**Background**

University labs and robotics schools want a full-size humanoid robot to study walking, balance and whole-body motion. We are a specialist maker selling through dealers, who demonstrate, deliver and repair the robots. Owners need a machine of human proportions, with a recognisable face, that works among doors, stairs and furniture built for people.

**Goals**

- Each foot can be placed and tilted freely. Each hand can too, with one spare freedom to move the elbow. The chest turns, bows and leans; the head nods and turns. The hands themselves may be fixed.
- Each hand carries 7 kg, also at arm's length.
- It climbs 200 mm stairs with both loads.
- Leg joints reach 1,000 degrees a second, and the knees bend at least 120 degrees.
- It runs for 3 hours at an average of 325 W on 64.8 V, the voltage of our dealers' chargers. The battery is changed without tools.

**Constraints**

- Volume: 300 robots a year for five years.
- Height: at least 1.6 m. It must walk upright through a doorway 2,000 mm high and 800 mm wide.
- Mass: at most 80 kg with its battery. A hoist must be able to hold it when it is off.
- Use: indoors and dry, close to people. No cable may hang where it can catch. A stop button on the robot cuts the power to all its joints.
- It carries our standard computer, 100 x 100 x 26 mm, with four M4 threads on a 75 mm square.
- Works cost: at most 35,000 euro, for a dealer's price near 80,000 euro.
- Our shop mills, turns, cuts gears, works sheet metal and assembles. Suppliers nearby cast, forge, mould, print, extrude, heat-treat, coat and make circuit boards.

## Design

**What the joints must hold**

Free placement of a foot takes six axes. A hand with a spare freedom takes seven, the chest three and the head two: 31 in all.

At the mass limit, with both loads, the robot weighs 94 kg, or 922 N. On a stair one leg carries it all. With the 463 mm shin leaning 30 degrees, the knee sees 922 x 0.232 = 214 N m. The hand's middle is 597 mm from the shoulder, so 7 kg gives 41 N m there. About 4 kg of arm adds 12.

**One drive in four sizes**

Bought strain-wave drives at some 1,200 euro each would cost 37,000 euro for 31, more than the whole robot may. We build our own, 9,300 a year.

A 100:1 gear would need 16,700 rpm for 1,000 degrees a second. A plain planetary set with our sun and ring gives only 5:1, and asks 76 N m of the largest motor. Stepped planets, with 51 and 12 teeth between a sun of 21 and a ring of 84, give 1 + 84 x 51 / (12 x 21) = 18. The motor then turns at 3,000 rpm and gives 360 / 18 / 0.95 = 21 N m.

| Size | Diameter, mm | Rated / peak, N m | Used at |
|---|---|---|---|
| Large | 108 | 120 / 360 | hips, knees (8) |
| Medium | 82 | 50 / 120 | waist, shoulder pitch, ankle pitch (7) |
| Small | 62 | 22 / 55 | rest of shoulder, elbow, forearm (8) |
| Mini | 50 | 8 / 25 | wrists, neck, ankle roll (8) |

A crossed roller bearing at the output is also the joint's bearing, except where a linkage drives the joint. Housings are turned from 7075 tube. Gears are 42CrMo4, hobbed or broached and hardened. Two dowels take the torque into the next link: in the large drive 360 / (2 x 0.026) = 6.9 kN each.

**Fitting two hips side by side**

The hip joints are 270 mm apart. The pitch drive's output must lie 62 mm from the hip's centre, because the roll drive's drum lies between. A level pitch drive, 77.5 mm long from its output face, would cross the robot's midline by 4.6 mm. Canted 30 degrees, the two drives clear each other by 2.4 mm. Collars hold them between two 5 mm stainless plates.

**Keeping the legs light below the knee**

A drive on the knee axis would be simplest. Ours sits 230 mm below the hip instead of 425, so its own mass adds only (230/425)² = 29% of the swing inertia. A 40 mm crank, a link and an equal lever on the shin form a parallelogram, so torque and speed reach the knee unchanged. The link is bowed to clear the knee axle.

The price is at the ends of travel, where crank and link stand 15 degrees from a straight line. Full torque there would pull 360 / (0.040 x sin 15°) = 35 kN. The controller must hold the pull to 20 kN, about 143 MPa in the 14 x 10 mm bushes. That leaves 360 N m from 7 to 133 degrees of bend, and 207 N m at the ends.

Both ankle drives sit high in the shin for the same reason, and work the foot through ball-ended rods.

**A waist that carries both arms**

Two loads at arm's length give 82 N m at the waist; the arms and a chest bowed 30 degrees bring it to about 160. One medium drive per axis gives 120. Two side by side, each with a 59 mm crank and a rod, work together to bow and against each other to lean. We limit them to 180 N m at the joint.

**Frames for a few hundred a year**

A chest milled in one piece would start as an 18 kg billet. Two laser-cut 4 mm stainless plates with collars between them do the same work, and carry the computer, power board and battery rails.

Brackets are milled from 7075: 300 to 600 of a kind don't pay for forging dies. Highly loaded cranks, yokes and crosses are 42CrMo4. Rods are sawn from stainless tube. The hip yoke, arm cup, forearm bracket and hand frame serve both sides.

**Skins that come off**

The robot wears 38 covers of 31 kinds, or 11,400 a year. Printing that many is slow, and thermoformed sheet would need its screw posts bonded on. Moulded PC-ABS, 2 to 2.5 mm thick, forms posts and wells in one shot, and each mould serves five years. Every cover is a half shell drafted for a straight pull. The forearms use one shape four times. The fists are printed in PA12: closed, undercut shapes, 300 of each hand.

**Wires through the joints**

Each drive has its board under a plastic cap. Except in the waist's crank drives and the ankle roll drives, supply and bus pass through a tube in the hollow sun shaft; the tube turns with the output and guards the cable from the rotor. At the knee the cable enters through the hollow axle.

**Putting it together and keeping it running**

Drives are built and run in first, and the pelvis takes three of them. Legs follow from the hip down, each cable threaded before its joint is closed. Waist, chest, head and arms come next, and each section gets its covers as it is finished. The 972 Wh battery slides in from the back on two rails and latches at both sides. Two lifting eyes beside the neck take a hoist.

**Check against the brief**

- Freedoms: met, 31 axes.
- 7 kg in each hand: missed as a steady hold at arm's length. Shoulder roll needs about 53 N m, against 22 rated and 55 peak; shoulder pitch, shoulder yaw, elbow and waist also pass their ratings. Short lifts with bent arms (elbow 69 x 0.323 = 22 N m and the forearm's weight, of 55 peak) and hanging loads are within the drives, but the closed fists cannot grip, so a load has to be strapped on. The shoulder, elbow and waist need drives rated above their loads, which adds weight and makes the chest taller. The hands need a closed hook at the fist's middle, where the wrist sees 69 x 0.097 = 6.7 N m of its rated 8, before the weight of hand and hook, which must be added. Its form among the fingers and its hold on the hand frame have to be worked out.
- Stairs: to be tested. The knee needs 214 N m of 360, but only briefly, as it is rated at 120; the motor's heat over a flight must be calculated first.
- Leg speed: 1,145 degrees a second at hips and knees, more at the ankles, by the drives' rating; under load to be tested.
- Knee bend: met, 145 degrees.
- Running time: just missed, 972 / 325 = 2.99 h, and that uses the whole charge. The pack must grow to 18 Ah: 18 x 64.8 / 325 = 3.6 h, for some 1.2 kg and a larger bay. Grown 29 mm straight back, it would draw the robot's centre of mass (7.2 x 48.5 - 6 x 34) / 71.2 = 2 mm back, and with a knee raised there is no balance to spare: its shape and place have to be worked out.
- Battery change without tools: met, by two sprung latches.
- Height and doorway: met, 1,820 mm high, about 420 mm wide at the shoulders and under 600 mm with the arms hung clear of the hips.
- Mass: met as drawn, 70 kg; to be checked with the larger drives and battery. We estimate 2.3 kg for a large drive, 1.2 for a medium and 0.5 for a small one. Large ones at shoulder pitch, shoulder roll and waist, and medium ones at shoulder yaw and elbow, would add 4 x 1.1 + 2 x 1.8 + 4 x 0.7 = 10.8 kg, and the battery 1.2: past the limit. Shoulder and waist need a size between medium and large.
- Hoist: to be tested. Two M10 eyes share 687 N, which four M4 screws pass on to the chest plates. A fall caught on a slack line pulls several times that, and at a slant. Three times the weight, with the body leaning 30 degrees, puts 515 N across each eye, 26 mm above its thread: 13.4 N m. An M6 thread would see some 1,250 MPa, the M10 sees about 250. The catch must be tested too.
- Stop button: met as wired; it cuts all 31 drives, but through one transistor, which can fail closed. It needs a second in series. There are no brakes, so the robot sinks when stopped and should hang from its hoist during trials. The driver boards short the motors when power fails, so that limbs sink slowly; how slowly with both loads must be tested. As it can still topple in mid-step, it must walk on a slack hoist line near people. At doors and on stairs, where no hoist can follow, they must stand clear of its fall.
- Use close to people: missed, as they must keep clear on stairs and at doors. We must ask whether labs can work so. Guards where joints trap fingers, and limits of force and speed, are still to be designed.
- Cables: missed in part. Short runs show at the waist and wrists, tied close to the frame. Fabric sleeves must cover them; a cut and a fastening that leave these joints free have to be worked out.
- Computer: met, 100 x 100 x 26 mm on four M4 screws 75 mm apart.
- Cost: not costed, which must be done before release. Own drives, no brakes or torque sensors, cut plates and shared pieces serve it.
- Volume: not shown. Eight gears a drive make 74,400 a year; the shop's hours for them must be planned.

The weak spots are these:

- The large motor's peak needs an air-gap shear of 21 / (2π x 0.0375² x 0.021) = 113 kPa, which is high even for seconds. If the motor's test falls short, it needs a longer stack.
- Its planet pinions carry 3.4 kN each at peak on teeth of module 0.8, 13 mm wide: roughly 1,000 MPa at the root. The planets' lined bushes see 83 MPa on average, and the front ones more. At rated torque and top speed they see 27.8 MPa x 0.35 m/s = 9.7 MPa m/s, against some 3.6 for a dry lined bush: needle rollers must be fitted in. Both need life tests.
- The ball studs see 17 N m of bending under the ankle's 1.9 kN: about 800 MPa on a plain 6 mm section, and more in the thread. With the toes fully up, the heel's lever shrinks to 21 mm and 67 N m would pull 3.2 kN, so the controller must cut the torque to about 38 N m there. Even so, 17 N m is some 1,600 MPa in the thread's 4.8 mm core, beyond any screw steel, and a break fells the robot: the balls need pins held at both ends, in forks that have to be worked out, and the pins need tests too. So do the waist's, whose studs see 16 N m when it leans with 180 N m.
- Ankle roll gives 20 N m, which moves the ground force only 22 mm sideways; the hips must do the rest, which walking trials must show.

These changes aren't in the model that follows yet:

- Holding up release: the lifting eyes' test with a caught fall, ball pins, larger drives, hooks, sleeves, the larger battery, planet bearings, the second stop transistor, finger guards, limits of force and speed, and a new weighing and costing with all of these.

design.py (build123d, millimetres) builds the pieces and their assembly, and ends with product, the parts list, where each made piece names the folder of its shop programs. Its other words: bodies: what moves as one, the first standing still; joins: how the copies of a body hold; joints: a tree, each at 0 in the pose drawn; loops: pins that close a linkage; couples: gears, screws, belts and cables; cables: drawn only; order: each copy with the way it comes from, and how far; show: about six seconds of the product at work; yearly: how many are made in a year; spec: the ratings, loads, sizes and flows of such a product; drives: what moves each axis; tools: tool points with their payload; balances: it walks, flies, swims or balances. Part 1 of 4:

FILE: design.py
"""Every link is drawn for the upright robot about its own joint: x to the robot's left, y backward, z up."""
import functools
import math
from bisect import bisect
from collections import defaultdict
from dataclasses import dataclass
from itertools import accumulate

from build123d import *


# ---------------------------------------------------------------- fits and screws
PRESS = 0.04  # interference of a press fit, on the shaft
BEARING_FIT = 0.005  # k5
DOWEL_FIT = 0.02  # a bought pin keeps its size, so its hole is reamed so much under
HUB_STRAIN = 0.0027  # interference of a rotor hub, as a part of its bore
SLIP = 0.06  # clearance of a pilot or a running journal, off the shaft
LEAD_IN = 0.3
CLEARANCE = {2: 2.4, 2.5: 2.9, 3: 3.4, 4: 4.5, 5: 5.5, 6: 6.6}  # ISO 273, medium
PITCH = {2: 0.4, 2.5: 0.45, 3: 0.5, 4: 0.7, 5: 0.8, 6: 1, 8: 1.25, 10: 1.5}
SUNK_HEAD = {2: 3.8, 2.5: 4.7, 3: 5.5, 4: 8.4, 5: 9.3, 6: 11.3}  # ISO 14581
CAP_HEAD = {2: (3.8, 1.5), 2.5: (4.5, 2), 3: (5.5, 2.5), 4: (7, 3), 5: (8.5, 4), 6: (10, 5)}  # ISO 4762: head, key

# ---------------------------------------------------------------- drive units
SUN_TEETH, WHEEL_TEETH, PINION_TEETH, RING_TEETH = 21, 51, 12, 84
SUN_SHIFT, PINION_SHIFT, PRESSURE_ANGLE = 0.3, 0.4, 20
BACKLASH = 0.03  # off each gear's tooth
RATIO = 1 + RING_TEETH * WHEEL_TEETH / (PINION_TEETH * SUN_TEETH)  # 18
PLANETS = 3
LIP = 1  # the shoulder behind a ring gear or a rotor bearing
SHIELD_WALL, SHIELD_SPIGOT, BOARD_STAND, CAP_WALL = 1.5, 3, 2.5, 1.5
AIR_GAP, ENCODER_RING = 0.4, 1.5
RING_PITCH, RING_RELIEF = 0.75, (1.2, 1.2, 0.2)  # thread of the retaining rings; its relief: off the diameter, width, of which under the bearing
SPANNER_SLOTS = (4, 4, 1)  # count, width, depth
CAP_SCREW, CAP_FLOOR, LEAD_HOLE = 2, 2.4, 5.5
SOCKET_WINDOW, SOCKET_HEIGHT = (16, 7), 8  # XT30 (2+2): supply and bus in one keyed plug


@dataclass(frozen=True)
class Board:
    name: str
    d: float
    thickness: float
    bore: float
    screw_span: float
    headroom: float
    socket: float  # from the axis
    leads: float  # where those of the motor come through the end shield
    magnets: tuple  # outsides of the rotor's and the output's encoder ring, which run close by their chips


POWER_STAGE = Board("Leg driver board", 70, 1.6, 16, 61, 4.4, 13.5, 19, (19.5, 18))
LIGHT_STAGE = Board("Arm driver board", 44, 1.0, 10, 37, 3.5, 10, 12.5, (13.5, 12))


@dataclass(frozen=True)
class Drive:
    """One size of drive. z = 0 is the mounting face; the output stands out along +z, and depths are measured behind it."""
    name: str
    peak: float  # N m at the output
    rated: float
    speed: float  # degrees a second
    module: float
    d: float
    seat: float  # thickness of the frame that it is bolted to
    roller: tuple  # crossed roller bearing: bore, outside, width, grams
    ball: tuple  # rotor bearing: name, bore, outside, width
    bush: tuple  # planet bearing, ISO 3547: bore, outside, width
    ring: tuple  # ring gear: outside, width
    wheel_width: float
    motor: tuple  # stator outside, stator bore, magnet ring bore, stack, end turns, grams of stator and of magnet ring
    tube: tuple  # cable tube: outside, wall
    mount: tuple  # screws into the housing: size, count, circle, length
    output: tuple  # screws into the output flange: size, count, circle
    pilot: float
    dowel: tuple  # ISO 8734, one diameter deep in the output flange: diameter, length
    post: tuple  # cage post: diameter, circle, screw, its length
    gap: float
    board: Board
    proud: float = 0  # the output bearing stands so far out of the housing, into a recess of the frame

    orbit = property(lambda u: u.module * (SUN_TEETH + WHEEL_TEETH) / 2)
    nose = property(lambda u: u.seat + 1)
    roller_back = property(lambda u: u.roller[2] - u.proud)
    ring_front = property(lambda u: u.roller_back + LIP + u.gap)
    ring_back = property(lambda u: u.ring_front + u.ring[1])
    wheel_front = property(lambda u: u.ring_back + LIP + u.gap)
    wheel_back = property(lambda u: u.wheel_front + u.wheel_width)
    cage_front = property(lambda u: u.wheel_back + u.gap)
    cage_back = property(lambda u: u.cage_front + LIP + u.ball[3])
    stack_front = property(lambda u: u.cage_back + u.gap)
    stack_back = property(lambda u: u.stack_front + u.motor[3])
    case = property(lambda u: u.stack_back + SHIELD_SPIGOT + u.gap)
    board_front = property(lambda u: u.case + SHIELD_WALL + BOARD_STAND)
    board_back = property(lambda u: u.board_front + u.board.thickness)
    length = property(lambda u: u.board_back + u.board.headroom + CAP_WALL)


LARGE = Drive("Large", 360, 120, 1145, 0.8, 108, 5, (70, 90, 10, 185), ("6702-2RS", 15, 21, 4), (5, 7, 5), (77, 13), 5.5, (102, 75, 66, 21, 3, 470, 150), (10, 0.5), (5, 6, 99, 14), (6, 6, 52), 30, (6, 10), (11, 53, 4, 35), 0.5, POWER_STAGE, 2)
MEDIUM = Drive("Medium", 120, 50, 1600, 0.6, 82, 4, (50, 66, 8, 84), ("6800-2RS", 10, 19, 5), (3, 4.5, 5), (58, 10), 4, (77, 54, 46, 16, 3, 250, 70), (7.5, 0.3), (4, 6, 74, 12), (5, 6, 37), 20, (5, 8), (8, 39, 3, 30), 0.5, POWER_STAGE)
SMALL = Drive("Small", 55, 22, 1600, 0.4, 62, 4, (40, 51, 5, 26), ("MR148", 8, 14, 3.5), (3, 4.5, 4), (44, 8), 3.5, (58, 41, 35, 12, 2.5, 115, 32), (5.5, 0.3), (3, 6, 56.5, 10), (4, 6, 29), 16, (4, 8), (5.4, 27, 2.5, 25), 0.5, LIGHT_STAGE)
MINI = Drive("Mini", 25, 8, 1600, 0.3, 50, 3, (30, 41, 5, 21), ("MR106-ZZ", 6, 10, 3), (2, 3.5, 3), (34, 6.5), 3, (46, 32, 27, 9, 2, 60, 16), (4, 0.2), (2.5, 4, 45.5, 8), (3, 6, 22), 12, (3, 6), (4.2, 20, 2, 20), 0.5, LIGHT_STAGE)
DRIVES = (LARGE, MEDIUM, SMALL, MINI)
WAIST_PEAK, ANKLE_PITCH_PEAK, ANKLE_ROLL_PEAK = 180, 67, 20  # N m at the axis, to which the controller limits the linkages
PILOT_HEIGHT, POST_SEAT = 1.5, 1.5
KNURLED = 0.4  # of a ring gear's width

# ---------------------------------------------------------------- skeleton (left side; the right is its mirror image)
LEFT, RIGHT = 1, -1
FRONT, BACK, INNER, OUTER = -1, 1, -1, 1
X, Y, Z = Vector(1, 0, 0), Vector(0, 1, 0), Vector(0, 0, 1)
HIP_X, HIP_CANT = 135, 30
HIP_FACE = Vector(87.5, 0, 42)  # output face of the hip pitch drive, from the middle between the hips
KNEE = Vector(13, 18, -425)
ANKLE = Vector(0, -KNEE.Y, -463)
ANKLE_DROP, SOLE_DROP = 22, 50  # roll axis to pitch axis, and on to the floor
WAIST_Z = 206
SHOULDER = Vector(168, 0, 338)
SHOULDER_CANT, SHOULDER_REACH = 5, 54
ELBOW = Vector(0, -12, -274)
FOREARM, WRIST, FIST = 226, 62, 70
NECK_Z, NECK, CROWN = 412, 100, 142

# Travel of each axis from the upright pose
RANGES = {"hip pitch": (-140, 159), "hip roll": (-27, 124), "hip yaw": (-160, 160), "knee": (-5, 145), "ankle roll": (-20, 17), "ankle pitch": (-65, 35),
          "waist yaw": (-100, 100), "waist roll": (-30, 30), "waist pitch": (-25, 30), "neck pitch": (-30, 48), "neck yaw": (-100, 100),
          "shoulder pitch": (-150, 105), "shoulder roll": (-30, 143), "shoulder yaw": (-150, 150), "elbow": (-85, 145), "forearm roll": (-150, 150),
          "wrist pitch": (-33, 33), "wrist yaw": (-70, 70)}
HEADING, LEAN = -3, -4
STANCE = {"waist yaw": 24, "waist roll": -6, "waist pitch": 1, "neck pitch": 4, "neck yaw": 35,
          "left hip pitch": -17, "left hip roll": 10, "left hip yaw": 12, "left knee": 31,
          "right hip pitch": -6, "right hip roll": 21, "right hip yaw": -3,
          "left shoulder pitch": -38, "left shoulder roll": 24, "left shoulder yaw": -20, "left elbow": 27,
          "left forearm roll": 0, "left wrist pitch": -10, "left wrist yaw": 10,
          "right shoulder pitch": -34, "right shoulder roll": 33, "right shoulder yaw": -58, "right elbow": 48,
          "right forearm roll": 0, "right wrist pitch": 0, "right wrist yaw": 0}

# ---------------------------------------------------------------- where the drives sit: their output faces
SLEEVE = 3  # wall of a collar round a drive
COLUMN_FACE = 178
WAIST_FACE = Vector(72, 0, 64)
HIP_ROLL_FACE, HIP_YAW_FACE = -36, -68
KNEE_FACE = Vector(1.5, 0, -230)
CALF_FACE = Vector(16, ANKLE.Y, -105)
SHIN_FACE = Vector(0, ANKLE.Y + 13, -195)
ARM_ROLL_FACE, ARM_TWIST_FACE, ELBOW_FACE, MINI_FACE = -28, -129, 24, 22

# ---------------------------------------------------------------- skins
# A row is (place along the link, from and to across the parting, from and to along the pull, fullness: 2 an ellipse, 4 nearly square)
WALL, THIN_WALL, DRAFT, SEAM = 2.5, 2, 2, 1
RIM_GAP = 0.2  # each half shell stands so far off the parting
PELVIS_ROWS = [(0, -14, 172, -85, 85, 2.5, 0), (31, -14, 164, -82, 82, 2.5, 9), (58, -14, 140, -75, 75, 2.4, 18), (85, -18, 105, -62, 62, 2, HIP_CANT)]  # x, z, y, and the row's lean
PELVIS_SEAM = (26, 1.6, 0.7)  # the ring-shaped groove behind each hip: distance, width, depth
TORSO_ROWS = [(24, -60, 60, -72, 62, 3), (48, -76, 76, -83, 80, 3.5), (85, -86, 86, -91, 95, 4), (150, -91, 91, -98, 106, 4), (220, -98, 98, -105, 113, 4),
              (280, -110, 110, -104, 112, 3.6), (325, -116, 116, -94, 103, 3.2), (360, -116, 116, -79, 87, 3), (386, -112, 112, -61, 67, 2.7),
              (401, -88, 88, -46, 51, 2.3), (412, -46, 46, -32, 36, 2)]  # z, x, y
FLANK_ANGLE = 53  # of the scoops beside the breastplate
FLANK_ROWS = [(10, 76), (70, 87), (150, 95), (220, 104), (280, 117), (340, 140)]  # z, distance from the spine
HEAD_ROWS = [(-72, -30, 30, -50, 30, 2), (-64, -42, 42, -63, 36, 2), (-45, -53, 53, -69, 44, 2.1), (-20, -61, 61, -72, 54, 2.3), (10, -66, 66, -74, 67, 2.3),
             (45, -68, 68, -77, 78, 2.3), (CROWN, -68, 68, -79, 80, 2.2)]  # z, x, y
SKULL_DOME = 74
EYE, EAR = Vector(30, -66, 34), Vector(71, 0, 44)
JAW_LINE = [(-42, -76), (-26, -48), (-11, -20), (0, 2)]  # y, z
# Swellings and hollows of the face: x, z, half width, reach below, reach above, height
FEATURES = [(0, -6, 9, 7, 30, 21), (12, -9, 7, 5, 8, 7), (EYE.X - 2, EYE.Z + 1, 17, 12, 9, -8), (EYE.X, EYE.Z, 11, 5, 5, 3.5), (26, 50, 24, 6, 10, 2.5), (42, 6, 16, 20, 13, 3.5),
            (0, -31, 18, 4, 7, 4), (0, -41, 15, 6, 4, 4), (0, -36, 22, 3, 3, -1), (0, -61, 17, 8, 8, 5)]
NECK_BALL, NECK_SKIRT = 39, 9
NECK_ROWS = [(20, 35), (40, 35), (70, 41), (NECK - 1, 47)]  # z, radius
HIP_ROWS = [(HIP_YAW_FACE, -63, 63, -70, 70, 2.6), (-35, -60, 60, -66, 66, 3), (56, -56, 56, -61, 61, 3.6)]  # z, x, y
HIP_SLOT = (-36, 43)  # y: the bracket swings in it, and the cable passes behind the bracket
THIGH_ROWS = [(KNEE.Z - 33, -15, 51, -25, 52, 4), (-388, -37, 45, -27, 54, 3.7), (-355, -53, 40, -32, 56, 3.3), (-315, -62, 48, -41, 57, 3.1), (-260, -69, 64, -54, 59, 2.9),
              (-200, -73, 70, -62, 62, 2.8), (-130, -74, 73, -66, 64, 2.7), (HIP_YAW_FACE - SEAM, -71, 71, -63, 63, 2.6)]  # z, y, x
SHIN_ROWS = [(-425, -43, 9, -31, 24, 2.9), (-365, -46, 14, -32, 25, 2.9), (-300, -52, 26, -35, 30, 2.9), (-235, -61, 37, -39, 36, 3), (-170, -67, 39, -41, 41, 3.2),
             (-105, -69, 34, -42, 43, 3.2), (-72, -69, 21, -40, 40, 3), (-42, -68, 8, -34, 34, 3), (4, -65, 0, -23, 23, 4)]  # z, y, x
FOOT_ROWS = [(-168, -40, 40, 0, 17, 3), (-100, -43, 43, 0, 25, 3), (-45, -41, 41, 0, 35, 3), (10, -38, 38, 0, 28, 3), (72, -35, 35, 0, 20, 3)]  # y, x, height over the plate
DELTOID_ROWS = [(ARM_TWIST_FACE, -41, 41, -41, 41, 2), (-90, -42, 42, -43, 43, 2.3), (-45, -42, 42, -45, 44, 2.9), (40, -40, 40, -45, 43, 3.6)]  # z, x, y
UPPER_ARM_ROWS = [(-256, -21, 16, -36, 28, 3), (-232, -26, 30, -37, 34, 2.6), (-198, -38, 38, -38, 38, 2.1), (-165, -40, 40, -40, 40, 2), (ARM_TWIST_FACE - SEAM, -41, 41, -41, 41, 2)]  # z, y, x
ELBOW_ROWS = [(ARM_TWIST_FACE, -24, 48, -36, 36, 2.1), (-95, -21, 46, -34, 36, 2.4), (-55, -16, 42, -32, 37, 3), (-18, -17, 27, -28, 37, 4)]  # z, y, x
FOREARM_ROWS = [(-FOREARM - 31, -34, 34, -36, 36, 2.9), (-190, -38, 38, -38, 38, 2.1), (ARM_TWIST_FACE - SEAM, -37, 37, -37, 37, 2)]  # z, y, x
EAR_DISC, ELBOW_DISC, THIGH_DISC = (42, 4), (54, 4), (106, 11)  # diameter, rise
DISC_LAP = 4
ELBOW_CHEEK, ELBOW_WIDTH = 34, 37  # radius, and reach to each side
THIGH_BOSS, CALF_BOSS = (58, 73), (47, 57, 44)  # radius, reach inward (and outward)
KNEE_SCALLOPS = [(0, 0, 37), (20, -33, 31)]  # y, z, radius
ARM_SCALLOPS, ELBOW_SCALLOPS = [(ELBOW.Y, ELBOW.Z, ELBOW_CHEEK + 1.5), (30, -256, 20)], [(0, 0, ELBOW_CHEEK + 1.5), (-38, -46, 30)]
SOLE, FOOT_PLATE = 5, 10

# ---------------------------------------------------------------- frames and linkages
BORE_PLAY = 0.2  # round a drive's housing
CORNER = {6: 3.2, 8: 4.2, 10: 5.2, 12: 6.5, 16: 8.5}  # inside radius left for each size of cutter
PIVOT, PIVOT_BUSH = 10, 12  # pins (ISO 8734) and bushes (ISO 3547) of waist and ankle
KNEE_PIN, KNEE_BUSH, KNEE_BORE = 14, 16, 8
PIVOT_SEAT, KNEE_SEAT = 9.97, 13.96  # press fits for those pins
LOCK_NUT = (10, 3)  # ISO 4035 M6: across flats, height
BALL, BALL_STAND, EYE_RADIUS, EYE_WIDTH, ROD_THREAD, ROD_SHANK, ROD_START = 12, 9, 10, 5, 6, 28, 17  # studded rod ends
BALL_BOLT, BALL_TAP = 5, 10
CRANK, HEEL_LUG, WAIST_BAR = 6, 8, 12  # thicknesses
HIP_PAD = (60, 22, 26, 54)  # a collar's pads: reach, half width, from and to behind the output face
COLUMN_PAD, TORSO_PAD = (60, 26, 40, 55), (47, 18, 22, 48)
HIP_PAD_SCREWS = [(x, depth) for x in (-16, 16) for depth in (33, 47)]
COLUMN_PAD_SCREWS = [(-20, 48), (20, 48)]
TORSO_PAD_SCREWS = [(x, depth) for x in (-13, 13) for depth in (28, 42)]
PELVIS_PLATE, TORSO_PLATE = 5, 4
PELVIS_OUTLINE = [(54, 36, 6), (77, 74, 6), (28, 137, 6)]  # x, z
PELVIS_POSTS, PELVIS_WELLS, IMU_AT, IMU_SIZE = [(11, 92), (6, 72)], [(0, 50), (0, 116)], (0, 112), (30, 8, 20)
TORSO_OUTLINE = [(50, 45, 5), (50, 100, 10), (74, 122, 10), (84, 270, 20), (94, 310, 10), (92, 352, 8), (34, 373, 8)]  # x, z
BACK_PLATE_WAIST = [(50, 92, 10), (80, 108, 10)]
CHEST_POSTS = [(x, z) for z in (200, 262) for x in (-58, 58)]
BACK_WELLS = [(side * x, z) for x, z in ((34, 98), (62, 296)) for side in (LEFT, RIGHT)]
BATTERY_X, BATTERY_Y, BATTERY_Z = 64, (-38, 106), (116, 276)
LATCH_BARB, FINGER_ROOM = 1.5, 14
SHELF, SHELF_X, SHELF_SCREW, RAIL = 6, 56, 42, (25, 2)
COMPUTER_Z, COMPUTER, COMPUTER_SCREWS = 272, (100, 26), 75  # VESA 75
POWER_BOARD_Z, POWER_BOARD, POWER_BOARD_SCREWS, STANDOFF = 168, (90, 80, 1.6), (80, 70), 6
POWER_PLUGS = [(30, -14), (30, -21), (30, -28)]  # on the power board: stop button and both fans
FAN_AT, FAN, FAN_SCREWS = (23, 318), (40, 10), 32
SPEAKER_Z, SPEAKER, SPEAKER_SCREWS, STOP_Z = 343, (36, 12), 44, 356
SOCKET_Z, SOCKET, SOCKET_SCREWS = 168, (56, 18), 46
LOOM_HOLE, LOOM_HOLES = 18, [(0, 98), (-61, 300), (61, 300)]
DECK_Z, DECK_SCREW, LIFTING_EYE = (361, 371), 26, Vector(76, 0, 386)
WAIST_LEVER, WAIST_BALL = 59, Vector(50, -59, -8)
WAIST_CROSS, WAIST_LUG, WAIST_EYE = (11.5, 21), 7, 10  # half width and half length; thickness and radius of the lugs
LUG_BLEND = 40  # radius between a waist collar's lug and its sleeve
FORK_PLAY = 0.3
HIP_FOOT, HIP_YOKE, HIP_EAR = (-36, 46, 33), (38, 12, 40), Vector(47, -4, -60)  # below, above, back; radius, thickness, half width
THIGH_RING_Z, THIGH_RING_RADIUS, THIGH_RING_SCREWS, THIGH_X = -84, 67, (18, 58.5), 25
THIGH_OUTLINE = [(-64, THIGH_RING_Z), (-63, -245, 60), (-28, -305, 40), (-8, -365, 60), (-6, -449, 23), (42, -449, 23), (42, -408, 20), (27, -372, 30), (28, -335, 60),
                 (38, -290, 40), (59, -250, 50), (64, THIGH_RING_Z)]  # y, z
THIGH_SPINE = [(-90, -173), (25, -173, 20), (42, -205, 20), (42, -255, 20), (12, -292, 15), (11, -380), (-90, -380)]  # room for crank and link
THIGH_WINDOW, FORK_Z, CHEEK, CHEEK_TOP = -154, -368, 8, -296
CHEEK_SCREWS, CHEEK_DOWELS, CHEEK_DOWEL = [(19, -358), (20, -332), (23, -306)], [(19.5, -345), (21.5, -319)], (6, 20)  # y, z; diameter, length
THIGH_WELLS = {INNER: [(-59.5, -108), (-59.5, -128), (-56, -196), (-37, -279), (50, -166)], OUTER: [(50, -184), (51, -214), (0, -163)]}
KNEE_WELL, TONGUE_WELL = (24, -396), (-48, -25)
TONGUE, LINK, KNEE_LEVER, KNEE_LEAD, LINK_EYE, LINK_BOW = 17, 10, 40, 20, 13, 9
SHIN_OUTLINE = [(-16, 58, 13), (-58, 6, 5), (-58, -110), (-46, -120), (-46, -236, 20), (-35, -262, 60), (-32, -473), (-4, -473), (-4, -250, 60), (-6, -228), (-6, -120),
                (-2, -30, 20), (24, -2, 20)]  # y, z
SHIN_SLEEVES, SHIN_FLATS = (33, 45), (30.5, 44)  # radii round the roll drive and the pitch drive; flats on them, for the vise
SHIN_BONE, SHIN_WELLS = 12, [(-19, -262), (-19, -392)]
ANKLE_CROSS, ANKLE_EYE, ANKLE_PRONG, FOOT_LUG = (12, 7.5), 10, 9, 7.7  # half width and half length; radii; thickness
ROLL_LEVER, CALF_LEVER, HEEL_LEVER, CALF_RISE, HEEL_RISE = 22.5, 32, 36, 17, 10
FOOT_POSTS, FOOT_OPENING = [(0, -110), (0, -62)], (26, -34, 54)
SHOULDER_DRUM, SHOULDER_ROUND = 36, 43
YOKE_HEAD, YOKE_STEM, YOKE_FOOT, YOKE_EAR, EAR_THICKNESS = 21, 13, 12, 27, 10
CUP, CUP_END, PLUG, CUP_SCREWS, SADDLES = 67, -198, 10, 6, (-138, -180)
UPPER_ARM_BONE, UPPER_ARM_WELLS = (-12, -14, 10), [(-2, -211), (-2, -227)]  # inner face, front, back
WRIST_PLATE, WRIST_HEAD, WRIST_ROUND, MINI_SLEEVE = 5, 16, 32, 27.5
HAND_TONGUE, HAND_SCREWS = (8, -52), [(-12, -42), (8, -42)]
FINGERS, FINGER = 4, 20
NECK_FOOT, NECK_WELLS = (17, 20, 13), [(-8, NECK - 9), (8, NECK - 9)]
CAMERA_BAR, HEAD_PLATE = (-46, -40, 43, 60), (15, 52, 14)  # front, back, half width, top; half width, back, top
FACE_POSTS, SKULL_WELLS, CAMERA_SCREWS = [(-36, 12), (36, 12), (0, 55)], [(-9, 8), (9, 8)], 16
WELL, WELL_FLOOR, POST, POST_PILOT = 3.2, 2, 2.9, 2.5  # screw wells and posts of the covers


# ================================================================ modelling helpers
def sin(degrees):
    return math.sin(math.radians(degrees))


def cos(degrees):
    return math.cos(math.radians(degrees))


def polar(radius, degrees):
    return radius * cos(degrees), radius * sin(degrees)


def bolt_circle(count, circle, start=0.0):
    return [polar(circle / 2, start + k * 360 / count) for k in range(count)]


def mount_points(u):
    return bolt_circle(u.mount[1], u.mount[2], 180 / u.mount[1])


def output_points(u):
    return bolt_circle(u.output[1], u.output[2], 30)


def dowel_points(u):
    return bolt_circle(PLANETS, u.output[2])[1:]


def chamfered(corners):
    """The (diameter, z) corners of a turned section; a third number breaks that corner by so much."""
    out = []
    for before, corner, after in zip(corners[-1:] + corners, corners, corners[1:] + corners):
        here = Vector(corner[0] / 2, corner[1])
        ends = [here + (Vector(p[0] / 2, p[1]) - here).normalized() * corner[2] for p in (before, after)] if len(corner) > 2 else [here]
        out += [(p.X, p.Y) for p in ends]
    return out


def turn(corners, mode=Mode.ADD):
    """Feature: the section revolved about z."""
    revolve(Face(Wire.make_polygon([(r, 0, z) for r, z in chamfered(corners)])), Axis.Z, mode=mode)


def drill(plane, points, section):
    """Feature: holes of that (diameter, depth) section, going into the plane at the points."""
    outline = [(0, 0, -section[0][1]), *((d / 2, 0, -depth) for d, depth in section)]
    if section[-1][0]:
        outline.append((0, 0, -section[-1][1]))
    cutter = Solid.revolve(Face(Wire.make_polygon(outline)), 360, Axis.Z)
    add([cutter.moved(plane.location * Pos(x, y)) for x, y in points], mode=Mode.SUBTRACT)


def plain(d, depth):
    return [(d, 0), (d, depth)]


def sunk(size, depth):
    """Hole for a countersunk screw, whose head ends 0.2 under the face."""
    mouth = SUNK_HEAD[size] + 0.4
    return [(mouth, 0), (CLEARANCE[size], (mouth - CLEARANCE[size]) / 2), (CLEARANCE[size], depth)]


def tapped(size, depth):
    """Blind thread at its major diameter, with the tap drill's run-out and 140 degree point."""
    core, bottom = size - PITCH[size], depth + 2 * PITCH[size]
    return [(size, 0), (size, depth), (core, depth), (core, bottom), (0, bottom + core / 2 * sin(20) / cos(20))]


def reamed(d, depth):
    """Blind seat, with the drilled run-out under the reamer."""
    drilled = round(d - 0.2, 1)
    return [*plain(d, depth), (drilled, depth), (drilled, depth + 0.6)]


def tooth_flank(teeth, module, shift, backlash, tip=1.0, root=1.25, steps=4):
    """(radius, half angle in degrees) up one involute flank."""
    pressure = math.radians(PRESSURE_ANGLE)
    pitch = module * teeth / 2
    base = pitch * math.cos(pressure)
    half = (module * (math.pi / 2 + 2 * shift * math.tan(pressure)) - backlash) / (2 * pitch) + math.tan(pressure) - pressure
    low, high = pitch + module * (shift - root), pitch + module * (shift + tip)
    radii = [low + (high - low) * k / steps for k in range(steps + 1)]
    rolls = [math.acos(min(base / r, 1)) for r in radii]
    return [(r, math.degrees(half - math.tan(a) + a)) for r, a in zip(radii, rolls)]


def gear(teeth, module, shift, backlash=BACKLASH, **depths):
    """Face of an involute gear with a tooth on +x."""
    flank, step, edges = tooth_flank(teeth, module, shift, backlash, **depths), 360 / teeth, []
    (low, foot), (high, land) = flank[0], flank[-1]
    for at in (k * step for k in range(teeth)):
        edges += [Edge.make_spline([Vector(polar(r, at - a)) for r, a in flank]),
                  Edge.make_three_point_arc(polar(high, at - land), polar(high, at), polar(high, at + land)),
                  Edge.make_spline([Vector(polar(r, at + a)) for r, a in flank[::-1]]),
                  Edge.make_line(polar(low, at + foot), polar(low, at + step - foot))]
    return Face(Wire(edges))


def tip_diameter(teeth, module, shift):
    return module * (teeth + 2 + 2 * shift)


def outline(corners):
    """Face within the (u, v) corners; a third number rounds that corner."""
    edges, joints = [], []
    for before, corner, after in zip(corners[-1:] + corners, corners, corners[1:] + corners):
        here = Vector(corner[:2])
        back, on = ((Vector(p[:2]) - here).normalized() for p in (before, after))
        half, radius = back.get_angle(on) / 2, corner[2] if len(corner) > 2 else 0
        joints.append([here + leg * radius * cos(half) / sin(half) for leg in (back, on)])
        if radius:
            edges.append(Edge.make_three_point_arc(joints[-1][0], here + (back + on).normalized() * (radius / sin(half) - radius), joints[-1][1]))
    edges += [Edge.make_line(a[1], b[0]) for a, b in zip(joints, joints[1:] + joints) if (a[1] - b[0]).length > 1e-6]
    face = Face(Wire(edges))
    return face if face.normal_at().Z > 0 else -face


def symmetric(corners):
    """The corners of one half, and their mirror images."""
    return corners + [(-u, *rest) for u, *rest in corners[::-1]]


def oblong(us, vs, radius=0):
    return outline([(us[0], vs[0], radius), (us[1], vs[0], radius), (us[1], vs[1], radius), (us[0], vs[1], radius)])


def disc(radius, u=0.0, v=0.0):
    return Face(Wire.make_circle(radius, Plane((u, v, 0))))


def blend(faces, radius=0):
    """The faces as one, with its sharp inside corners rounded."""
    face = faces[0].fuse(*faces[1:]).face()
    inside = [v for v in face.vertices() if sum(face.is_inside(Vector(v) + Vector(polar(0.2, a + 1))) for a in range(0, 360, 10)) > 19] if radius else []
    return face.fillet_2d(radius, inside) if inside else face


def lever(hub, tip, length):
    """Two circles on the u axis, and the tangents between them."""
    angle = math.degrees(math.acos((hub - tip) / length))
    (a, b), (c, d) = polar(hub, angle), polar(tip, angle)
    return Face(Wire([Edge.make_three_point_arc((a, b), (-hub, 0), (a, -b)), Edge.make_line((a, -b), (length + c, -d)),
                      Edge.make_three_point_arc((length + c, -d), (length + tip, 0), (length + c, d)), Edge.make_line((length + c, d), (a, b))]))


def prism(axis, span, face, mode=Mode.ADD):
    """Feature: the face, drawn in the other two coordinates, extruded along the axis over the span."""
    plane, along = {"x": (Plane.YZ, X), "y": (Plane.XZ, Y), "z": (Plane.XY, Z)}[axis]
    extrude(Pos(along * min(span)) * plane.location * face, abs(span[1] - span[0]), dir=along, mode=mode)


def hole(at, into, section):
    """Feature: one hole from that point."""
    drill(Plane(at, z_dir=-Vector(into)), [(0, 0)], section)


def handed(side):
    """Feature: the right side's piece is the mirror image of the left's."""
    if side == RIGHT:
        mirror(about=Plane.YZ, mode=Mode.REPLACE)


CUT, KEEP, THROUGH = Mode.SUBTRACT, Mode.INTERSECT, (-500, 500)


# ================================================================ pieces of the drive units
def behind(depth):
    """The plane at that depth in a drive, seen from the back."""
    return Plane((0, 0, -depth), x_dir=(1, 0, 0), z_dir=(0, 0, -1))


def housing_section(u):
    race, width, stator = u.roller[1], u.roller_back, u.motor[0]
    return [(race, 0, LEAD_IN), (u.d, 0, LEAD_IN), (u.d, -u.case, LEAD_IN), (stator, -u.case, LEAD_IN), (stator, -u.stack_front), (stator - 1, -u.stack_front),
            (stator - 1, -u.ring_back - LIP), (u.ring[0] - 2, -u.ring_back - LIP), (u.ring[0] - 2, -u.ring_back), (u.ring[0], -u.ring_back),
            (u.ring[0], -u.ring_front, LEAD_IN), (race - 3, -u.ring_front), (race - 3, -width), (race, -width)]


def make_housing(u):
    """Seats for output bearing and ring gear from the front, for stator and end shield from the back."""
    with BuildPart() as housing:
        turn(housing_section(u))
        drill(Plane.XY, mount_points(u), tapped(u.mount[0], u.mount[3] - u.seat + 2))
    return housing.part


def ring_gap(u):
    """The ring gear's tooth spaces, as an outside gear."""
    return dict(teeth=RING_TEETH, module=u.module, shift=PINION_SHIFT, backlash=-BACKLASH, tip=1.25, root=0.9)


def ring_section(u, bore=0):
    outside = u.ring[0] + 2 * PRESS
    return [(bore, -u.ring_front), (outside, -u.ring_front), (outside, -u.ring_back, LEAD_IN), (bore, -u.ring_back)]


def make_ring_gear(u):
    """The ground back of its rim centres it in the housing; a straight knurl on the front bites in and carries the torque."""
    with BuildPart() as ring:
        turn(ring_section(u))
        extrude(gear(**ring_gap(u)), u.ring_back, dir=(0, 0, -1), mode=Mode.SUBTRACT)
    return ring.part


def flange_section(u):
    bore, width, (under, relief, lap) = u.roller[0], u.roller_back, RING_RELIEF
    seat = u.proud - lap
    return [(u.tube[0] + 0.1, u.nose + PILOT_HEIGHT), (u.pilot - SLIP, u.nose + PILOT_HEIGHT, LEAD_IN), (u.pilot - SLIP, u.nose), (bore, u.nose, LEAD_IN),
            (bore, seat + relief), (bore - under, seat + relief), (bore - under, seat), (bore, seat), (bore, -width), (bore + 3, -width), (bore + 3, -width - LIP), (u.tube[0] + 0.1, -width - LIP)]


def make_output_flange(u):
    """Front half of the planet carrier, clamped in the output bearing between its collar and a threaded retaining ring. Two dowels clock and drive the next link."""
    through = u.nose + u.roller_back + LIP
    with BuildPart() as flange:
        turn(flange_section(u))
        back = behind(u.roller_back + LIP)
        drill(back, output_points(u), plain(u.output[0], through))
        drill(back, bolt_circle(PLANETS, u.post[1], 60), [*plain(u.post[0], POST_SEAT), (u.post[2], POST_SEAT), (u.post[2], through)])
        drill(Plane.XY.offset(u.nose), dowel_points(u), reamed(u.dowel[0] - DOWEL_FIT, u.dowel[0]))
        drill(back, bolt_circle(PLANETS, 2 * u.orbit), reamed(*u.bush[1:]))
    return flange.part


def retainer_section(u, bore):
    outside, top = (u.roller[0] + u.roller[1]) / 2 - 1, u.nose - u.gap
    return [(bore, top), (outside, top), (outside, u.proud, LEAD_IN), (bore, u.proud)]


def make_retaining_ring(u):
    """Screws onto the output flange, and clamps the bearing's inner ring against the collar; a face spanner goes into its slots."""
    count, width, depth = SPANNER_SLOTS
    with BuildPart() as ring:
        turn(retainer_section(u, u.roller[0]))
        with BuildSketch(Plane.XY.offset(u.nose - u.gap)), PolarLocations(u.d / 2, count):
            Rectangle(u.d / 2, width)
        extrude(amount=-depth, mode=Mode.SUBTRACT)
    return ring.part


def make_planet_cage(u):
    """Back half of the planet carrier: a plate on three posts that are seated in the flange, with the rotor's front bearing."""
    plate, posts = u.cage_back - u.cage_front, bolt_circle(PLANETS, u.post[1], 60)
    with BuildPart() as cage:
        with BuildSketch(Plane.XY.offset(-u.cage_back)):
            Circle(math.ceil(u.orbit + u.bush[1] / 2 + 1.5))
        extrude(amount=plate)
        with BuildSketch(Plane.XY.offset(-u.cage_front)), Locations(*posts):
            Circle((u.post[0] - SLIP / 2) / 2)
        extrude(amount=u.cage_front - u.roller_back - LIP + POST_SEAT)
        back = behind(u.cage_back)
        drill(back, [(0, 0)], [*plain(u.ball[2], u.ball[3]), (u.ball[2] - 1.2, u.ball[3]), (u.ball[2] - 1.2, plate)])
        drill(back, bolt_circle(PLANETS, 2 * u.orbit), plain(u.bush[1], plate))
        drill(back, posts, sunk(u.post[2], u.cage_back))
    return cage.part


def pinion_section(u):
    journal, blank = u.bush[0] - 0.03, tip_diameter(PINION_TEETH, u.module, PINION_SHIFT)
    front, back = -u.roller_back - LIP - 0.1, -u.cage_front + 0.1
    reach = u.bush[2] - 0.2
    return [(0, front + reach), (journal, front + reach, LEAD_IN), (journal, front), (blank, front), (blank, back), (journal, back), (journal, back - reach, LEAD_IN), (0, back - reach)]


def make_planet_pinion(u):
    """Runs in the ring gear; its teeth are also the spline that carries and times the planet wheel, which is bonded on."""
    section = pinion_section(u)
    front, back = section[3][1], section[4][1]
    with BuildPart() as pinion:
        turn(section[:2] + section[-2:])
        extrude(Pos(Z=back) * gear(PINION_TEETH, u.module, PINION_SHIFT), front - back, dir=(0, 0, 1))
    return pinion.part


def wheel_spline(u):
    return dict(teeth=PINION_TEETH, module=u.module, shift=PINION_SHIFT, backlash=-0.02, tip=1.1, root=0.9)


def make_planet_wheel(u):
    with BuildPart() as wheel:
        extrude(Pos(Z=-u.wheel_back) * gear(WHEEL_TEETH, u.module, -SUN_SHIFT), u.wheel_width, dir=(0, 0, 1))
        extrude(gear(**wheel_spline(u)), u.wheel_back, dir=(0, 0, -1), mode=Mode.SUBTRACT)
    return wheel.part


def sun_section(u):
    bore, shaft, blank = u.tube[0] + 0.5, u.ball[1] + BEARING_FIT, tip_diameter(SUN_TEETH, u.module, SUN_SHIFT)
    front, end = -u.wheel_front + u.gap, -u.board_front + u.gap
    return [(bore, front), (blank, front), (blank, -u.cage_front), (shaft, -u.cage_front), (shaft, end, LEAD_IN), (bore, end)]


def make_sun_shaft(u):
    """Hollow rotor shaft with the sun gear cut on its end."""
    section = sun_section(u)
    bore, front = section[0]
    with BuildPart() as shaft:
        turn([(bore, -u.cage_front), *section[3:]])
        extrude(Pos(Z=-u.cage_front) * gear(SUN_TEETH, u.module, SUN_SHIFT), front + u.cage_front, dir=(0, 0, 1))
        drill(Plane.XY, [(0, 0)], plain(bore, u.length))
    return shaft.part


def hub_section(u):
    bore, boss, rim = round(u.ball[1] * (1 - HUB_STRAIN), 2), u.ball[1] + 4, u.motor[2] - SLIP
    collar, web, end = u.ball[1] + 1.6, -u.stack_front - 2, -u.case - SHIELD_WALL + LIP + u.ball[3]
    return [(bore, -u.cage_back, LEAD_IN), (collar, -u.cage_back), (collar, -u.stack_front), (rim, -u.stack_front, LEAD_IN), (rim, -u.stack_back, LEAD_IN), (rim - 3, -u.stack_back),
            (rim - 3, web), (boss, web), (boss, end + u.gap), (collar, end + u.gap), (collar, end), (bore, end)]


def make_rotor_hub(u):
    """Carries the magnet ring, and spaces the two rotor bearings."""
    with BuildPart() as hub:
        turn(hub_section(u))
    return hub.part


def shield_section(u):
    (_, _, race, width), spigot, back = u.ball, u.motor[0] + 2 * PRESS, -u.case - SHIELD_WALL
    rim, mouth = (u.board.screw_span - 5, u.board.screw_span + 5), back + LIP + width
    return [(race, mouth, LEAD_IN), (race + 4, mouth), (race + 4, -u.case), (spigot - 3, -u.case), (spigot - 3, -u.case + SHIELD_SPIGOT), (spigot, -u.case + SHIELD_SPIGOT, LEAD_IN),
            (spigot, -u.case), (u.d, -u.case), (u.d, back), (rim[1], back), (rim[1], -u.board_front), (rim[0], -u.board_front), (rim[0], back),
            (race - 1.2, back), (race - 1.2, back + LIP), (race, back + LIP)]


def cap_points(u):
    return bolt_circle(2, u.board.screw_span)


def make_end_shield(u):
    """Holds the rotor's back bearing; its rim carries and cools the driver board."""
    with BuildPart() as shield:
        turn(shield_section(u))
        drill(behind(u.board_front), cap_points(u), plain(CAP_SCREW, SHIELD_WALL + BOARD_STAND))
        drill(behind(u.board_front), [(0, -u.board.leads)], plain(LEAD_HOLE, SHIELD_WALL + BOARD_STAND))
    return shield.part


def cap_form(u):
    """The cap's outside, the room inside it, and what is cut from outside: cable hole, socket window and screw holes."""
    foot, roof, wide = -u.case - SHIELD_WALL, -u.length + CAP_WALL, u.board.d + 1
    with BuildPart() as outside:
        turn([(0, foot), (u.d, foot), (u.d - 0.04, foot - 1), (wide + 2, -u.length), (0, -u.length)])
    with BuildPart() as room:
        turn([(0, foot + 1), (u.d - 4, foot + 1), (u.d - 4, foot), (wide, roof), (0, roof)])
        with BuildSketch(behind(u.board_back)), PolarLocations(u.board.screw_span / 2 + 15, 2):
            SlotCenterToCenter(30, 6.4)
        extrude(amount=u.board.headroom + 1, taper=-1, mode=Mode.SUBTRACT)
        if u.d - wide > 20:
            turn([(wide + 1, foot), (u.d - 4, foot), (wide, roof)])
    recesses = [rod((0, 0, roof), -Z, 2, u.board.bore / 2, 1), Pos(0, -u.board.socket) * box(*((-v / 2, v / 2) for v in SOCKET_WINDOW), (roof, roof - 2))]
    for x, y in cap_points(u):
        recesses.append(rod((x, y, -u.board_back), -Z, CAP_FLOOR, CLEARANCE[CAP_SCREW] / 2) + rod((x, y, -u.board_back - CAP_FLOOR), -Z, 5, 2.1, 1))
    return outside.part, room.part, recesses


def make_drive_cap(u):
    """Tapered, flat-ended cover over the driver board; two screws hold both."""
    outside, room, recesses = cap_form(u)
    with BuildPart() as cap:
        add(outside)
        add([room, *recesses], mode=Mode.SUBTRACT)
    return cap.part


def make_cable_tube(u):
    """Turns with the output: it keeps the cable off the rotor, and takes the output's angle back to the board."""
    with BuildPart() as tube:
        with BuildSketch(Plane.XY):
            Circle(u.tube[0] / 2)
            Circle(u.tube[0] / 2 - u.tube[1], mode=Mode.SUBTRACT)
        extrude(amount=-(u.board_back + u.gap + ENCODER_RING))
    return tube.part


def make_driver_board(board):
    with BuildPart() as blank:
        with BuildSketch():
            Circle(board.d / 2)
            Circle(board.bore / 2, mode=Mode.SUBTRACT)
            with PolarLocations(board.screw_span / 2, 2):
                Circle(1.1, mode=Mode.SUBTRACT)
        extrude(amount=board.thickness)
    return blank.part


# ================================================================ bought parts
def make_ring(bore, outside, width):
    """A bearing ring, bush or magnet ring, standing on z = 0."""
    with BuildPart() as ring:
        with BuildSketch():
            Circle(outside / 2)
            Circle(bore / 2, mode=Mode.SUBTRACT)
        extrude(amount=width)
    return ring.part


def make_inner_ring(bore, outside, width):
    return make_ring(bore, (bore + outside) / 2 - 0.05, width)


def make_outer_ring(bore, outside, width):
    return make_ring((bore + outside) / 2 + 0.05, outside, width)


def make_magnet_ring(u):
    return make_ring(u.motor[2], u.motor[1] - 2 * AIR_GAP, u.motor[3])


def make_rotor_encoder_ring(u):
    return make_ring(u.ball[1] + SLIP, u.board.magnets[0], ENCODER_RING)


def make_output_encoder_ring(u):
    return make_ring(u.tube[0] + SLIP, u.board.magnets[1], ENCODER_RING)


def make_stator(u):
    """Lamination stack with the end turns of its winding."""
    outside, bore, _, _, turns, *_ = u.motor
    outside, front, back = outside - SLIP, -u.stack_front, -u.stack_back
    with BuildPart() as stator:
        turn([(bore, front), (bore + 2, front), (bore + 2, front + turns, 1), (outside - 4, front + turns, 1), (outside - 4, front), (outside, front),
              (outside, back), (outside - 4, back), (outside - 4, back - turns, 1), (bore + 2, back - turns, 1), (bore + 2, back), (bore, back)])
    return stator.part


def make_sunk_screw(size, length):
    """ISO 14581; the origin is the middle of the head's top."""
    head = SUNK_HEAD[size]
    with BuildPart() as screw:
        turn([(0, 0), (head, 0), (size, (size - head) / 2), (size, -length), (0, -length)])
        with BuildSketch():
            RegularPolygon(0.4 * size, 6)
        extrude(amount=-0.35 * size, mode=Mode.SUBTRACT)
    return screw.part


def make_cap_screw(size, length):
    """ISO 4762."""
    head, key = CAP_HEAD[size]
    with BuildPart() as screw:
        turn([(0, size), (head, size), (head, 0), (size, 0), (size, -length), (0, -length)])
        with BuildSketch(Plane.XY.offset(size)):
            RegularPolygon(key / 2, 6, major_radius=False)
        extrude(amount=-0.55 * size, mode=Mode.SUBTRACT)
    return screw.part


# ================================================================ sculpted skins
def half_section(row, half, slope, past, points):
    """(along, across, pull) points round one half of a row, and the directions in which it leaves and meets the parting."""
    along, start, end, low, high, fullness, lean_by = row
    middle, width, height = (start + end) / 2, (end - start) / 2, (high if half > 0 else -low) + past
    lean = min(slope * height, 0.6 * width)
    turns = [k * math.pi / 400 for k in range(401)]
    rise = [math.sin(t) ** (2 / fullness) if 0 < k < 400 else 0 for k, t in enumerate(turns)]
    fine = [((width - lean * r) * math.copysign(abs(math.cos(t)) ** (2 / fullness), math.cos(t)), height * r - past) for t, r in zip(turns, rise)]
    run = [0, *accumulate(math.dist(a, b) for a, b in zip(fine, fine[1:]))]
    spots = [(bisect(run, s := run[-1] * k / points) - 1, s) for k in range(1, points)]
    even = [fine[0], *([a + (b - a) * (s - run[i]) / (run[i + 1] - run[i]) for a, b in zip(fine[i], fine[i + 1])] for i, s in spots), fine[-1]]
    pace = run[-1] / points / math.hypot(lean, height)
    ways = [(-lean * pace * sin(lean_by), -lean * pace * cos(lean_by), up * half * height * pace) for up in (1, -1)]
    return [(along + a * sin(lean_by), middle + a * cos(lean_by), half * h) for a, h in even], ways


def rounded_end(row, depth, how):
    """Rows that close an end over that depth: a "dome", or a "barrel" about the pull."""
    along, start, end, low, high, *rest = row
    middle, out = (start + end) / 2, []
    for f in (0.12, 0.2, 0.3, 0.4, 0.5, 0.6, 0.7, 0.8, 0.87, 0.93, 0.97, 0.99, 1):
        g = f if how == "dome" else 1 - 0.4 * (1 - f) ** 2
        out.append((along + depth * (1 - math.sqrt(1 - f * f)), middle + (start - middle) * f, middle + (end - middle) * f, low * g, high * g, *rest))
    return out


def even_rows(rows, pace):
    """Rows at even steps, on curves that pass through the given ones and never overshoot them."""
    steps = [math.hypot(b[0] - a[0], max(abs(v - u) for u, v in zip(a[1:5], b[1:5]))) for a, b in zip(rows, rows[1:])]
    rates = [[(v - u) / h for u, v in zip(a, b)] for a, b, h in zip(rows, rows[1:], steps)]
    slopes = [rates[0], *([2 * p * q / (p + q) if p * q > 0 else 0 for p, q in zip(a, b)] for a, b in zip(rates, rates[1:])), rates[-1]]
    out, count = [], max(round(sum(steps) / pace), 8)
    for i in range(count):
        s, k = i * sum(steps) / (count - 1), 0
        while k < len(steps) - 1 and s > steps[k]:
            s, k = s - steps[k], k + 1
        t, h = s / steps[k], steps[k]
        out.append([(1 + 2 * t) * (1 - t) ** 2 * a + t * (1 - t) ** 2 * h * p + t * t * (3 - 2 * t) * b + t * t * (t - 1) * h * q
                    for a, b, p, q in zip(rows[k], rows[k + 1], slopes[k], slopes[k + 1])])
    return out


def neighbours(rows):
    return [(rows[max(k - 1, 0)], rows[min(k + 1, len(rows) - 1)]) for k in range(len(rows))]


def laid_rows(rows, wall, ends, pace):
    """The rows of the outside, or of the room a wall further in. An open end runs on a little, to be trimmed."""
    rows = [(*row, 0)[:7] for row in rows]
    rows = [(r[0], *(r[i] + wall * min(math.hypot(1, (b[i] - a[i]) / (b[0] - a[0])), 3) * (1 if i % 2 else -1) for i in range(1, 5)), *r[5:])
            for r, (a, b) in zip(rows, neighbours(rows))]
    for inward, how in zip((1, -1), ends):
        first, *rest = rows[::inward]
        first = (first[0] + inward * (wall if how else -1 if wall else -2), *first[1:])
        rows = ((rounded_end(first, inward * (how[0] - wall), how[1]) if how and how[0] else [first]) + rest)[::inward]
    return even_rows(rows, pace)


def skin(rows, axes, half, wall=0.0, ends=(None, None), pace=12, points=12, relief=None):
    """One half of a smooth body through the rows; with a wall, the room inside it, which reaches 1 past the parting.
    axes names the directions along, across and of the pull. An end is open (None), or (depth, "dome", "barrel" or "flat")."""
    def placed(p):
        return Vector(*(p[axes.index(axis)] for axis in "xyz"))

    rows, curves = laid_rows(rows, wall, ends, pace), []
    for row, (a, b) in zip(rows, neighbours(rows)):
        steep = min(math.hypot(1, max(abs(b[1] - a[1]), abs(b[2] - a[2])) / (b[0] - a[0])), 3)
        spots, ways = half_section(row, half, steep * sin(DRAFT), bool(wall), points)
        if relief:
            spots[1:-1] = [(s, t, h + half * relief(s, t)) for s, t, h in spots[1:-1]]
            slant = half * sin(1) * (rows[0][0] + rows[-1][0] - 2 * row[0]) / (rows[-1][0] - rows[0][0])  # draft on chin and crown
            spots, ways = ([(s + slant * h, t, h) for s, t, h in group] for group in (spots, ways))
        curves.append(Edge.make_spline([placed(p) for p in spots], [placed(w) for w in ways], parameters=list(range(points + 1)), scale=False))
    outside = Shell.make_loft([Wire([curve]) for curve in curves]).face()
    rims = sorted(outside.edges(), key=lambda edge: half * (edge @ 0.5).dot(placed((0, 0, 1))))
    chords = [Edge.make_line(edge @ 0, edge @ 1) for edge in rims[2:]]
    flats = [Face(Wire([edge, chord])) for edge, chord in zip(rims[2:], chords)]
    return Solid(Shell([outside, *flats, Face(Wire(rims[:2] + chords))])).fix()


def rod(start, along, length, radius, taper=0.0):
    """A cylinder from that point, or a cone that widens by the angle."""
    plane = Plane(start, z_dir=along)
    return Solid.make_cone(radius, radius + length * sin(taper) / cos(taper), length, plane) if taper else Solid.make_cylinder(radius, length, plane)


def box(x=(-300, 300), y=(-300, 300), z=(-600, 600)):
    (x0, x1), (y0, y1), (z0, z1) = sorted(x), sorted(y), sorted(z)
    return Solid.make_box(x1 - x0, y1 - y0, z1 - z0, Plane((x0, y0, z0)))


def drum(centre, along, radius, reach, wall, edge=4):
    """A round, drafted swelling that stands on the parting; with a wall, the room inside it."""
    past = bool(wall)
    cone = rod(centre + along * (reach - wall), -along, reach - wall + past, radius - wall, DRAFT)
    return cone.fillet(edge - wall, [cone.edges().filter_by(GeomType.CIRCLE).sort_by(SortBy.RADIUS)[0]])


def across(side, vector):
    """The vector as it is on that side of the robot."""
    x, y, z = vector
    return Vector(side * x, y, z)


HIP_AXIS = Vector(cos(HIP_CANT), 0, -sin(HIP_CANT))
SHOULDER_AXIS = Vector(cos(SHOULDER_CANT), 0, sin(SHOULDER_CANT))
SHOULDER_FACE = SHOULDER - SHOULDER_AXIS * SHOULDER_REACH
FOOT_TOP = SOLE + FOOT_PLATE - SOLE_DROP


def pelvis_body(half, wall):
    rows = [(-x, *sizes, -lean) for x, *sizes, lean in PELVIS_ROWS[:0:-1]] + PELVIS_ROWS
    return skin(rows, "xzy", half, wall)


def torso_body(half, wall):
    body = skin(TORSO_ROWS, "zxy", half, wall, (None, (0, "flat")), pace=15, points=16)
    for side in (LEFT, RIGHT) if half == FRONT else ():
        out, along = across(side, (sin(FLANK_ANGLE), -cos(FLANK_ANGLE), 0)), across(side, (cos(FLANK_ANGLE), sin(FLANK_ANGLE), 0))
        line = [out * (distance - wall) + Z * z - along * 100 for z, distance in FLANK_ROWS]
        rim = Wire([Edge.make_spline(line), *Wire.make_polygon([line[-1], line[-1] + out * 80, line[0] + out * 80, line[0]], close=False).edges()])
        body -= Solid.extrude(Face(rim), along * 200)
    return body


def face_relief(z, x):
    return sum(height * math.exp(-((x - side * at) / width) ** 2 - ((z - level) / (above if z > level else below)) ** 2)
               for at, level, width, below, above, height in FEATURES for side in ((LEFT, RIGHT) if at else (LEFT,)))


def head_body(half, wall):
    fine = dict(pace=3.5, points=40, relief=face_relief) if half == FRONT else {}
    body = skin(HEAD_ROWS, "zxy", half, wall, ((0, "flat"), (SKULL_DOME, "dome")), **fine)
    rim, reach = EAR_DISC[0] / 2 + 5 - wall, EAR.X - wall
    outline = [(-reach - 0.9, 0), (-reach, rim), (-reach + 14, rim + 6), (reach - 14, rim + 6), (reach, rim), (reach + 0.9, 0)]
    ears = Solid.revolve(Face(Wire.make_polygon([(x, -half * r, EAR.Z) for x, r in outline])), 360, Axis(Z * EAR.Z, X))
    return body + (ears & box(y=(-half * bool(wall), half * 100)))

def neck_body(half, wall):
    past, ball = (1 if wall else 2), NECK_BALL - wall
    line = [(math.sqrt(ball ** 2 - z ** 2), 0, z) for z in (-NECK_SKIRT - past, -5, 5)] + [(r - wall, 0, z + past * (z == NECK - 1)) for z, r in NECK_ROWS]
    rim = Wire([Edge.make_spline([Vector(p) for p in line]), *Wire.make_polygon([line[-1], (0, 0, line[-1][2]), (0, 0, line[0][2]), line[0]], close=False).edges()])
    return Solid.revolve(Face(rim), 360, Axis.Z).rotate(Axis.Z, -90 * half) & box(y=(-half * bool(wall), half * 100))


def hip_body(half, wall):
    return skin(HIP_ROWS, "zxy", half, wall, (None, (HIP_ROWS[-1][0], "barrel")), pace=8)


def thigh_body(half, wall):
    body = skin(THIGH_ROWS, "zyx", half, wall, ((KNEE.Z - THIGH_ROWS[0][0], "barrel"), None), pace=10)
    return body + drum(Z * KNEE_FACE.Z, -X, *THIGH_BOSS, wall, 3) if half == INNER else body


def shin_body(half, wall):
    return skin(SHIN_ROWS, "zyx", half, wall, pace=20) + drum(Vector(0, CALF_FACE.Y, CALF_FACE.Z), X * half, CALF_BOSS[0], CALF_BOSS[1 if half == INNER else 2], wall, 8)


def foot_body(half, wall):
    return skin(FOOT_ROWS, "yxz", half, wall, ((30, "dome"), (28, "dome")), pace=8).translate(Z * FOOT_TOP)


def deltoid_body(half, wall):
    return skin(DELTOID_ROWS, "zxy", half, wall, (None, (DELTOID_ROWS[-1][0], "barrel")), pace=8)


def upper_arm_body(half, wall):
    body = skin(UPPER_ARM_ROWS, "zyx", half, wall)
    return body + drum(ELBOW, -X, ELBOW_CHEEK, ELBOW_WIDTH + 1, wall) if half == INNER else body


def elbow_body(half, wall):
    body = skin(ELBOW_ROWS, "zyx", half, wall)
    return body + drum(Vector(), X, ELBOW_CHEEK, ELBOW_WIDTH + 1, wall, 7) if half == OUTER else body


def forearm_body(half, wall):
    return skin(FOREARM_ROWS, "zyx", half, wall, ((-FOREARM - FOREARM_ROWS[0][0], "barrel"), None), pace=7)


# ================================================================ frames
def facing(origin, normal, x_dir):
    return Plane(origin, x_dir=x_dir, z_dir=normal)


# Each drive's output face, in the coordinates of the link that its axis moves (a crank's drive: of the link that carries it)
FACES = {"waist yaw": facing(Z * (COLUMN_FACE - WAIST_Z), Z, Y), "waist crank": facing(WAIST_FACE, X, -Y),
         "neck pitch": facing(X * MINI_FACE, X, Y), "neck yaw": facing(Vector(), -Z, X),
         "hip pitch": facing(Vector(), HIP_AXIS, Y), "hip roll": facing(Y * HIP_ROLL_FACE, -Y, HIP_AXIS), "hip yaw": facing(Z * HIP_YAW_FACE, Z, Y),
         "knee crank": facing(KNEE_FACE, X, Z), "calf crank": facing(CALF_FACE, X, Y), "shin crank": facing(SHIN_FACE, Y, -X),
         "shoulder pitch": facing(Vector(), SHOULDER_AXIS, Y), "shoulder roll": facing(Y * ARM_ROLL_FACE, -Y, X), "shoulder yaw": facing(Z * ARM_TWIST_FACE, Z, Y),
         "elbow": facing(X * ELBOW_FACE, X, Y), "forearm roll": facing(Z * ARM_TWIST_FACE, Z, -X),
         "wrist pitch": facing(X * MINI_FACE, X, Y), "wrist yaw": facing(-Y * MINI_FACE, -Y, X)}
COLLAR_FACE = facing(Vector(), Z, Y)
KNEE_LINE = KNEE_FACE - KNEE - X * (KNEE_FACE.X - KNEE.X)  # from the knee to its drive
KNEE_LEVER_END = (KNEE_LINE.normalized() * KNEE_LEVER).rotate(Axis.X, KNEE_LEAD)
HEEL_BALL = Vector(0, *polar(HEEL_LEVER, HEEL_RISE))
HIP_FLOOR, SHOULDER_FLOOR = 4.4, 10  # under the heads of a bracket's screws


def drive_seat(u, face, depth=None):
    """Feature: the bore that takes a drive from behind, and the ring that it is screwed to."""
    through, bore = u.roller[1] - 4, u.d + BORE_PLAY
    recess = [(d, u.nose - u.proud) for d in (through, u.roller[1] + BORE_PLAY)] + [(u.roller[1] + BORE_PLAY, u.nose)] if u.proud else [(through, u.nose)]
    drill(face, [(0, 0)], [(through, 0), *recess, (bore, u.nose), (bore, u.nose + (depth or u.length))])
    drill(face.offset(-1), mount_points(u), sunk(u.mount[0], u.seat))


def output_seat(u, face, thickness, head=None, reach=0.0):
    """Feature: pilot, dowel holes, cable hole and bolt circle for a drive's output. Screws are countersunk, or their heads lie in bores of that diameter."""
    size, cable = u.output[0], u.tube[0] + 1.5
    drill(Plane(face.origin, face.x_dir, -face.z_dir), [(0, 0)], [*plain(u.pilot, PILOT_HEIGHT + 0.5), (cable, PILOT_HEIGHT + 0.5), (cable, thickness + min(reach, 20))])
    drill(Plane(face.origin, face.x_dir, -face.z_dir), dowel_points(u), plain(u.dowel[0] + 0.05, u.dowel[1] - u.dowel[0] + 0.3))
    bolt = [(head, -reach), (head, 0), *plain(CLEARANCE[size], thickness)] if reach else plain(CLEARANCE[size], thickness) if head else sunk(size, thickness)
    drill(face.offset(thickness), output_points(u), bolt)


def collar(u, pad, screws, size, length=None):
    """Features: a sleeve for a drive, with a pad for the front plate and one for the back plate."""
    reach, half, start, end = pad
    radius = u.d / 2 + SLEEVE
    tangent = polar(radius, math.degrees(math.atan2(reach, half) - math.acos(radius / math.hypot(reach, half))))
    prism("z", (-1, -(length or end)), disc(radius))
    prism("z", (-start, -end), outline(symmetric([(half, -reach), (tangent[0], -tangent[1]), tangent, (half, reach)])))
    for x, depth in screws:
        for way_in in (FRONT, BACK):
            hole((x, way_in * reach, -depth), -way_in * Y, tapped(size, 9) if reach > radius + 10 else plain(size, 12))


def make_hip_collar():
    with BuildPart() as part:
        collar(LARGE, HIP_PAD, HIP_PAD_SCREWS, 5)
        drive_seat(LARGE, COLLAR_FACE)
    return part.part


def make_waist_column():
    with BuildPart() as part:
        collar(MEDIUM, COLUMN_PAD, COLUMN_PAD_SCREWS, 5)
        drive_seat(MEDIUM, COLLAR_FACE)
    return part.part


def make_shoulder_collar():
    with BuildPart() as part:
        collar(MEDIUM, TORSO_PAD, TORSO_PAD_SCREWS, 4)
        drive_seat(MEDIUM, COLLAR_FACE)
    return part.part


def make_waist_collar():
    """Holds a waist drive; its lug hangs the torso on the cross."""
    end = WAIST_FACE.X - WAIST_CROSS[0] - FORK_PLAY
    with BuildPart() as part:
        collar(MEDIUM, TORSO_PAD, TORSO_PAD_SCREWS, 4, end - WAIST_LUG)
        prism("z", (-end, WAIST_LUG - end), blend([disc(MEDIUM.d / 2 + SLEEVE), lever(28, WAIST_EYE, WAIST_FACE.Z)], LUG_BLEND))
        drive_seat(MEDIUM, COLLAR_FACE)
        hole((WAIST_FACE.Z, 0, -end), Z, plain(PIVOT_BUSH, WAIST_LUG))
    return part.part


def collar_place(origin, axis, side=LEFT):
    """A collar with its pads to the front and the back, and its +x downward."""
    axis = across(side, axis)
    return facing(across(side, origin), axis, Y.cross(axis) * side).location


def pad_points(origin, axis, screws, sides=(LEFT, RIGHT)):
    """(x, z) of the screws that hold those collars between two plates."""
    spots = [(collar_place(origin, axis, side) * Pos(x, 0, -depth)).position for side in sides for x, depth in screws]
    return [(p.X, p.Z) for p in spots]


def square(x, z, width, height=None):
    return [(x + i * width / 2, z + k * (height or width) / 2) for i in (-1, 1) for k in (-1, 1)]


def pair(x, z, span):
    return [(x - span / 2, z), (x + span / 2, z)]


PELVIS_SCREWS = pad_points(HIP_FACE, HIP_AXIS, HIP_PAD_SCREWS) + pad_points(Z * COLUMN_FACE, Z, COLUMN_PAD_SCREWS, (LEFT,))
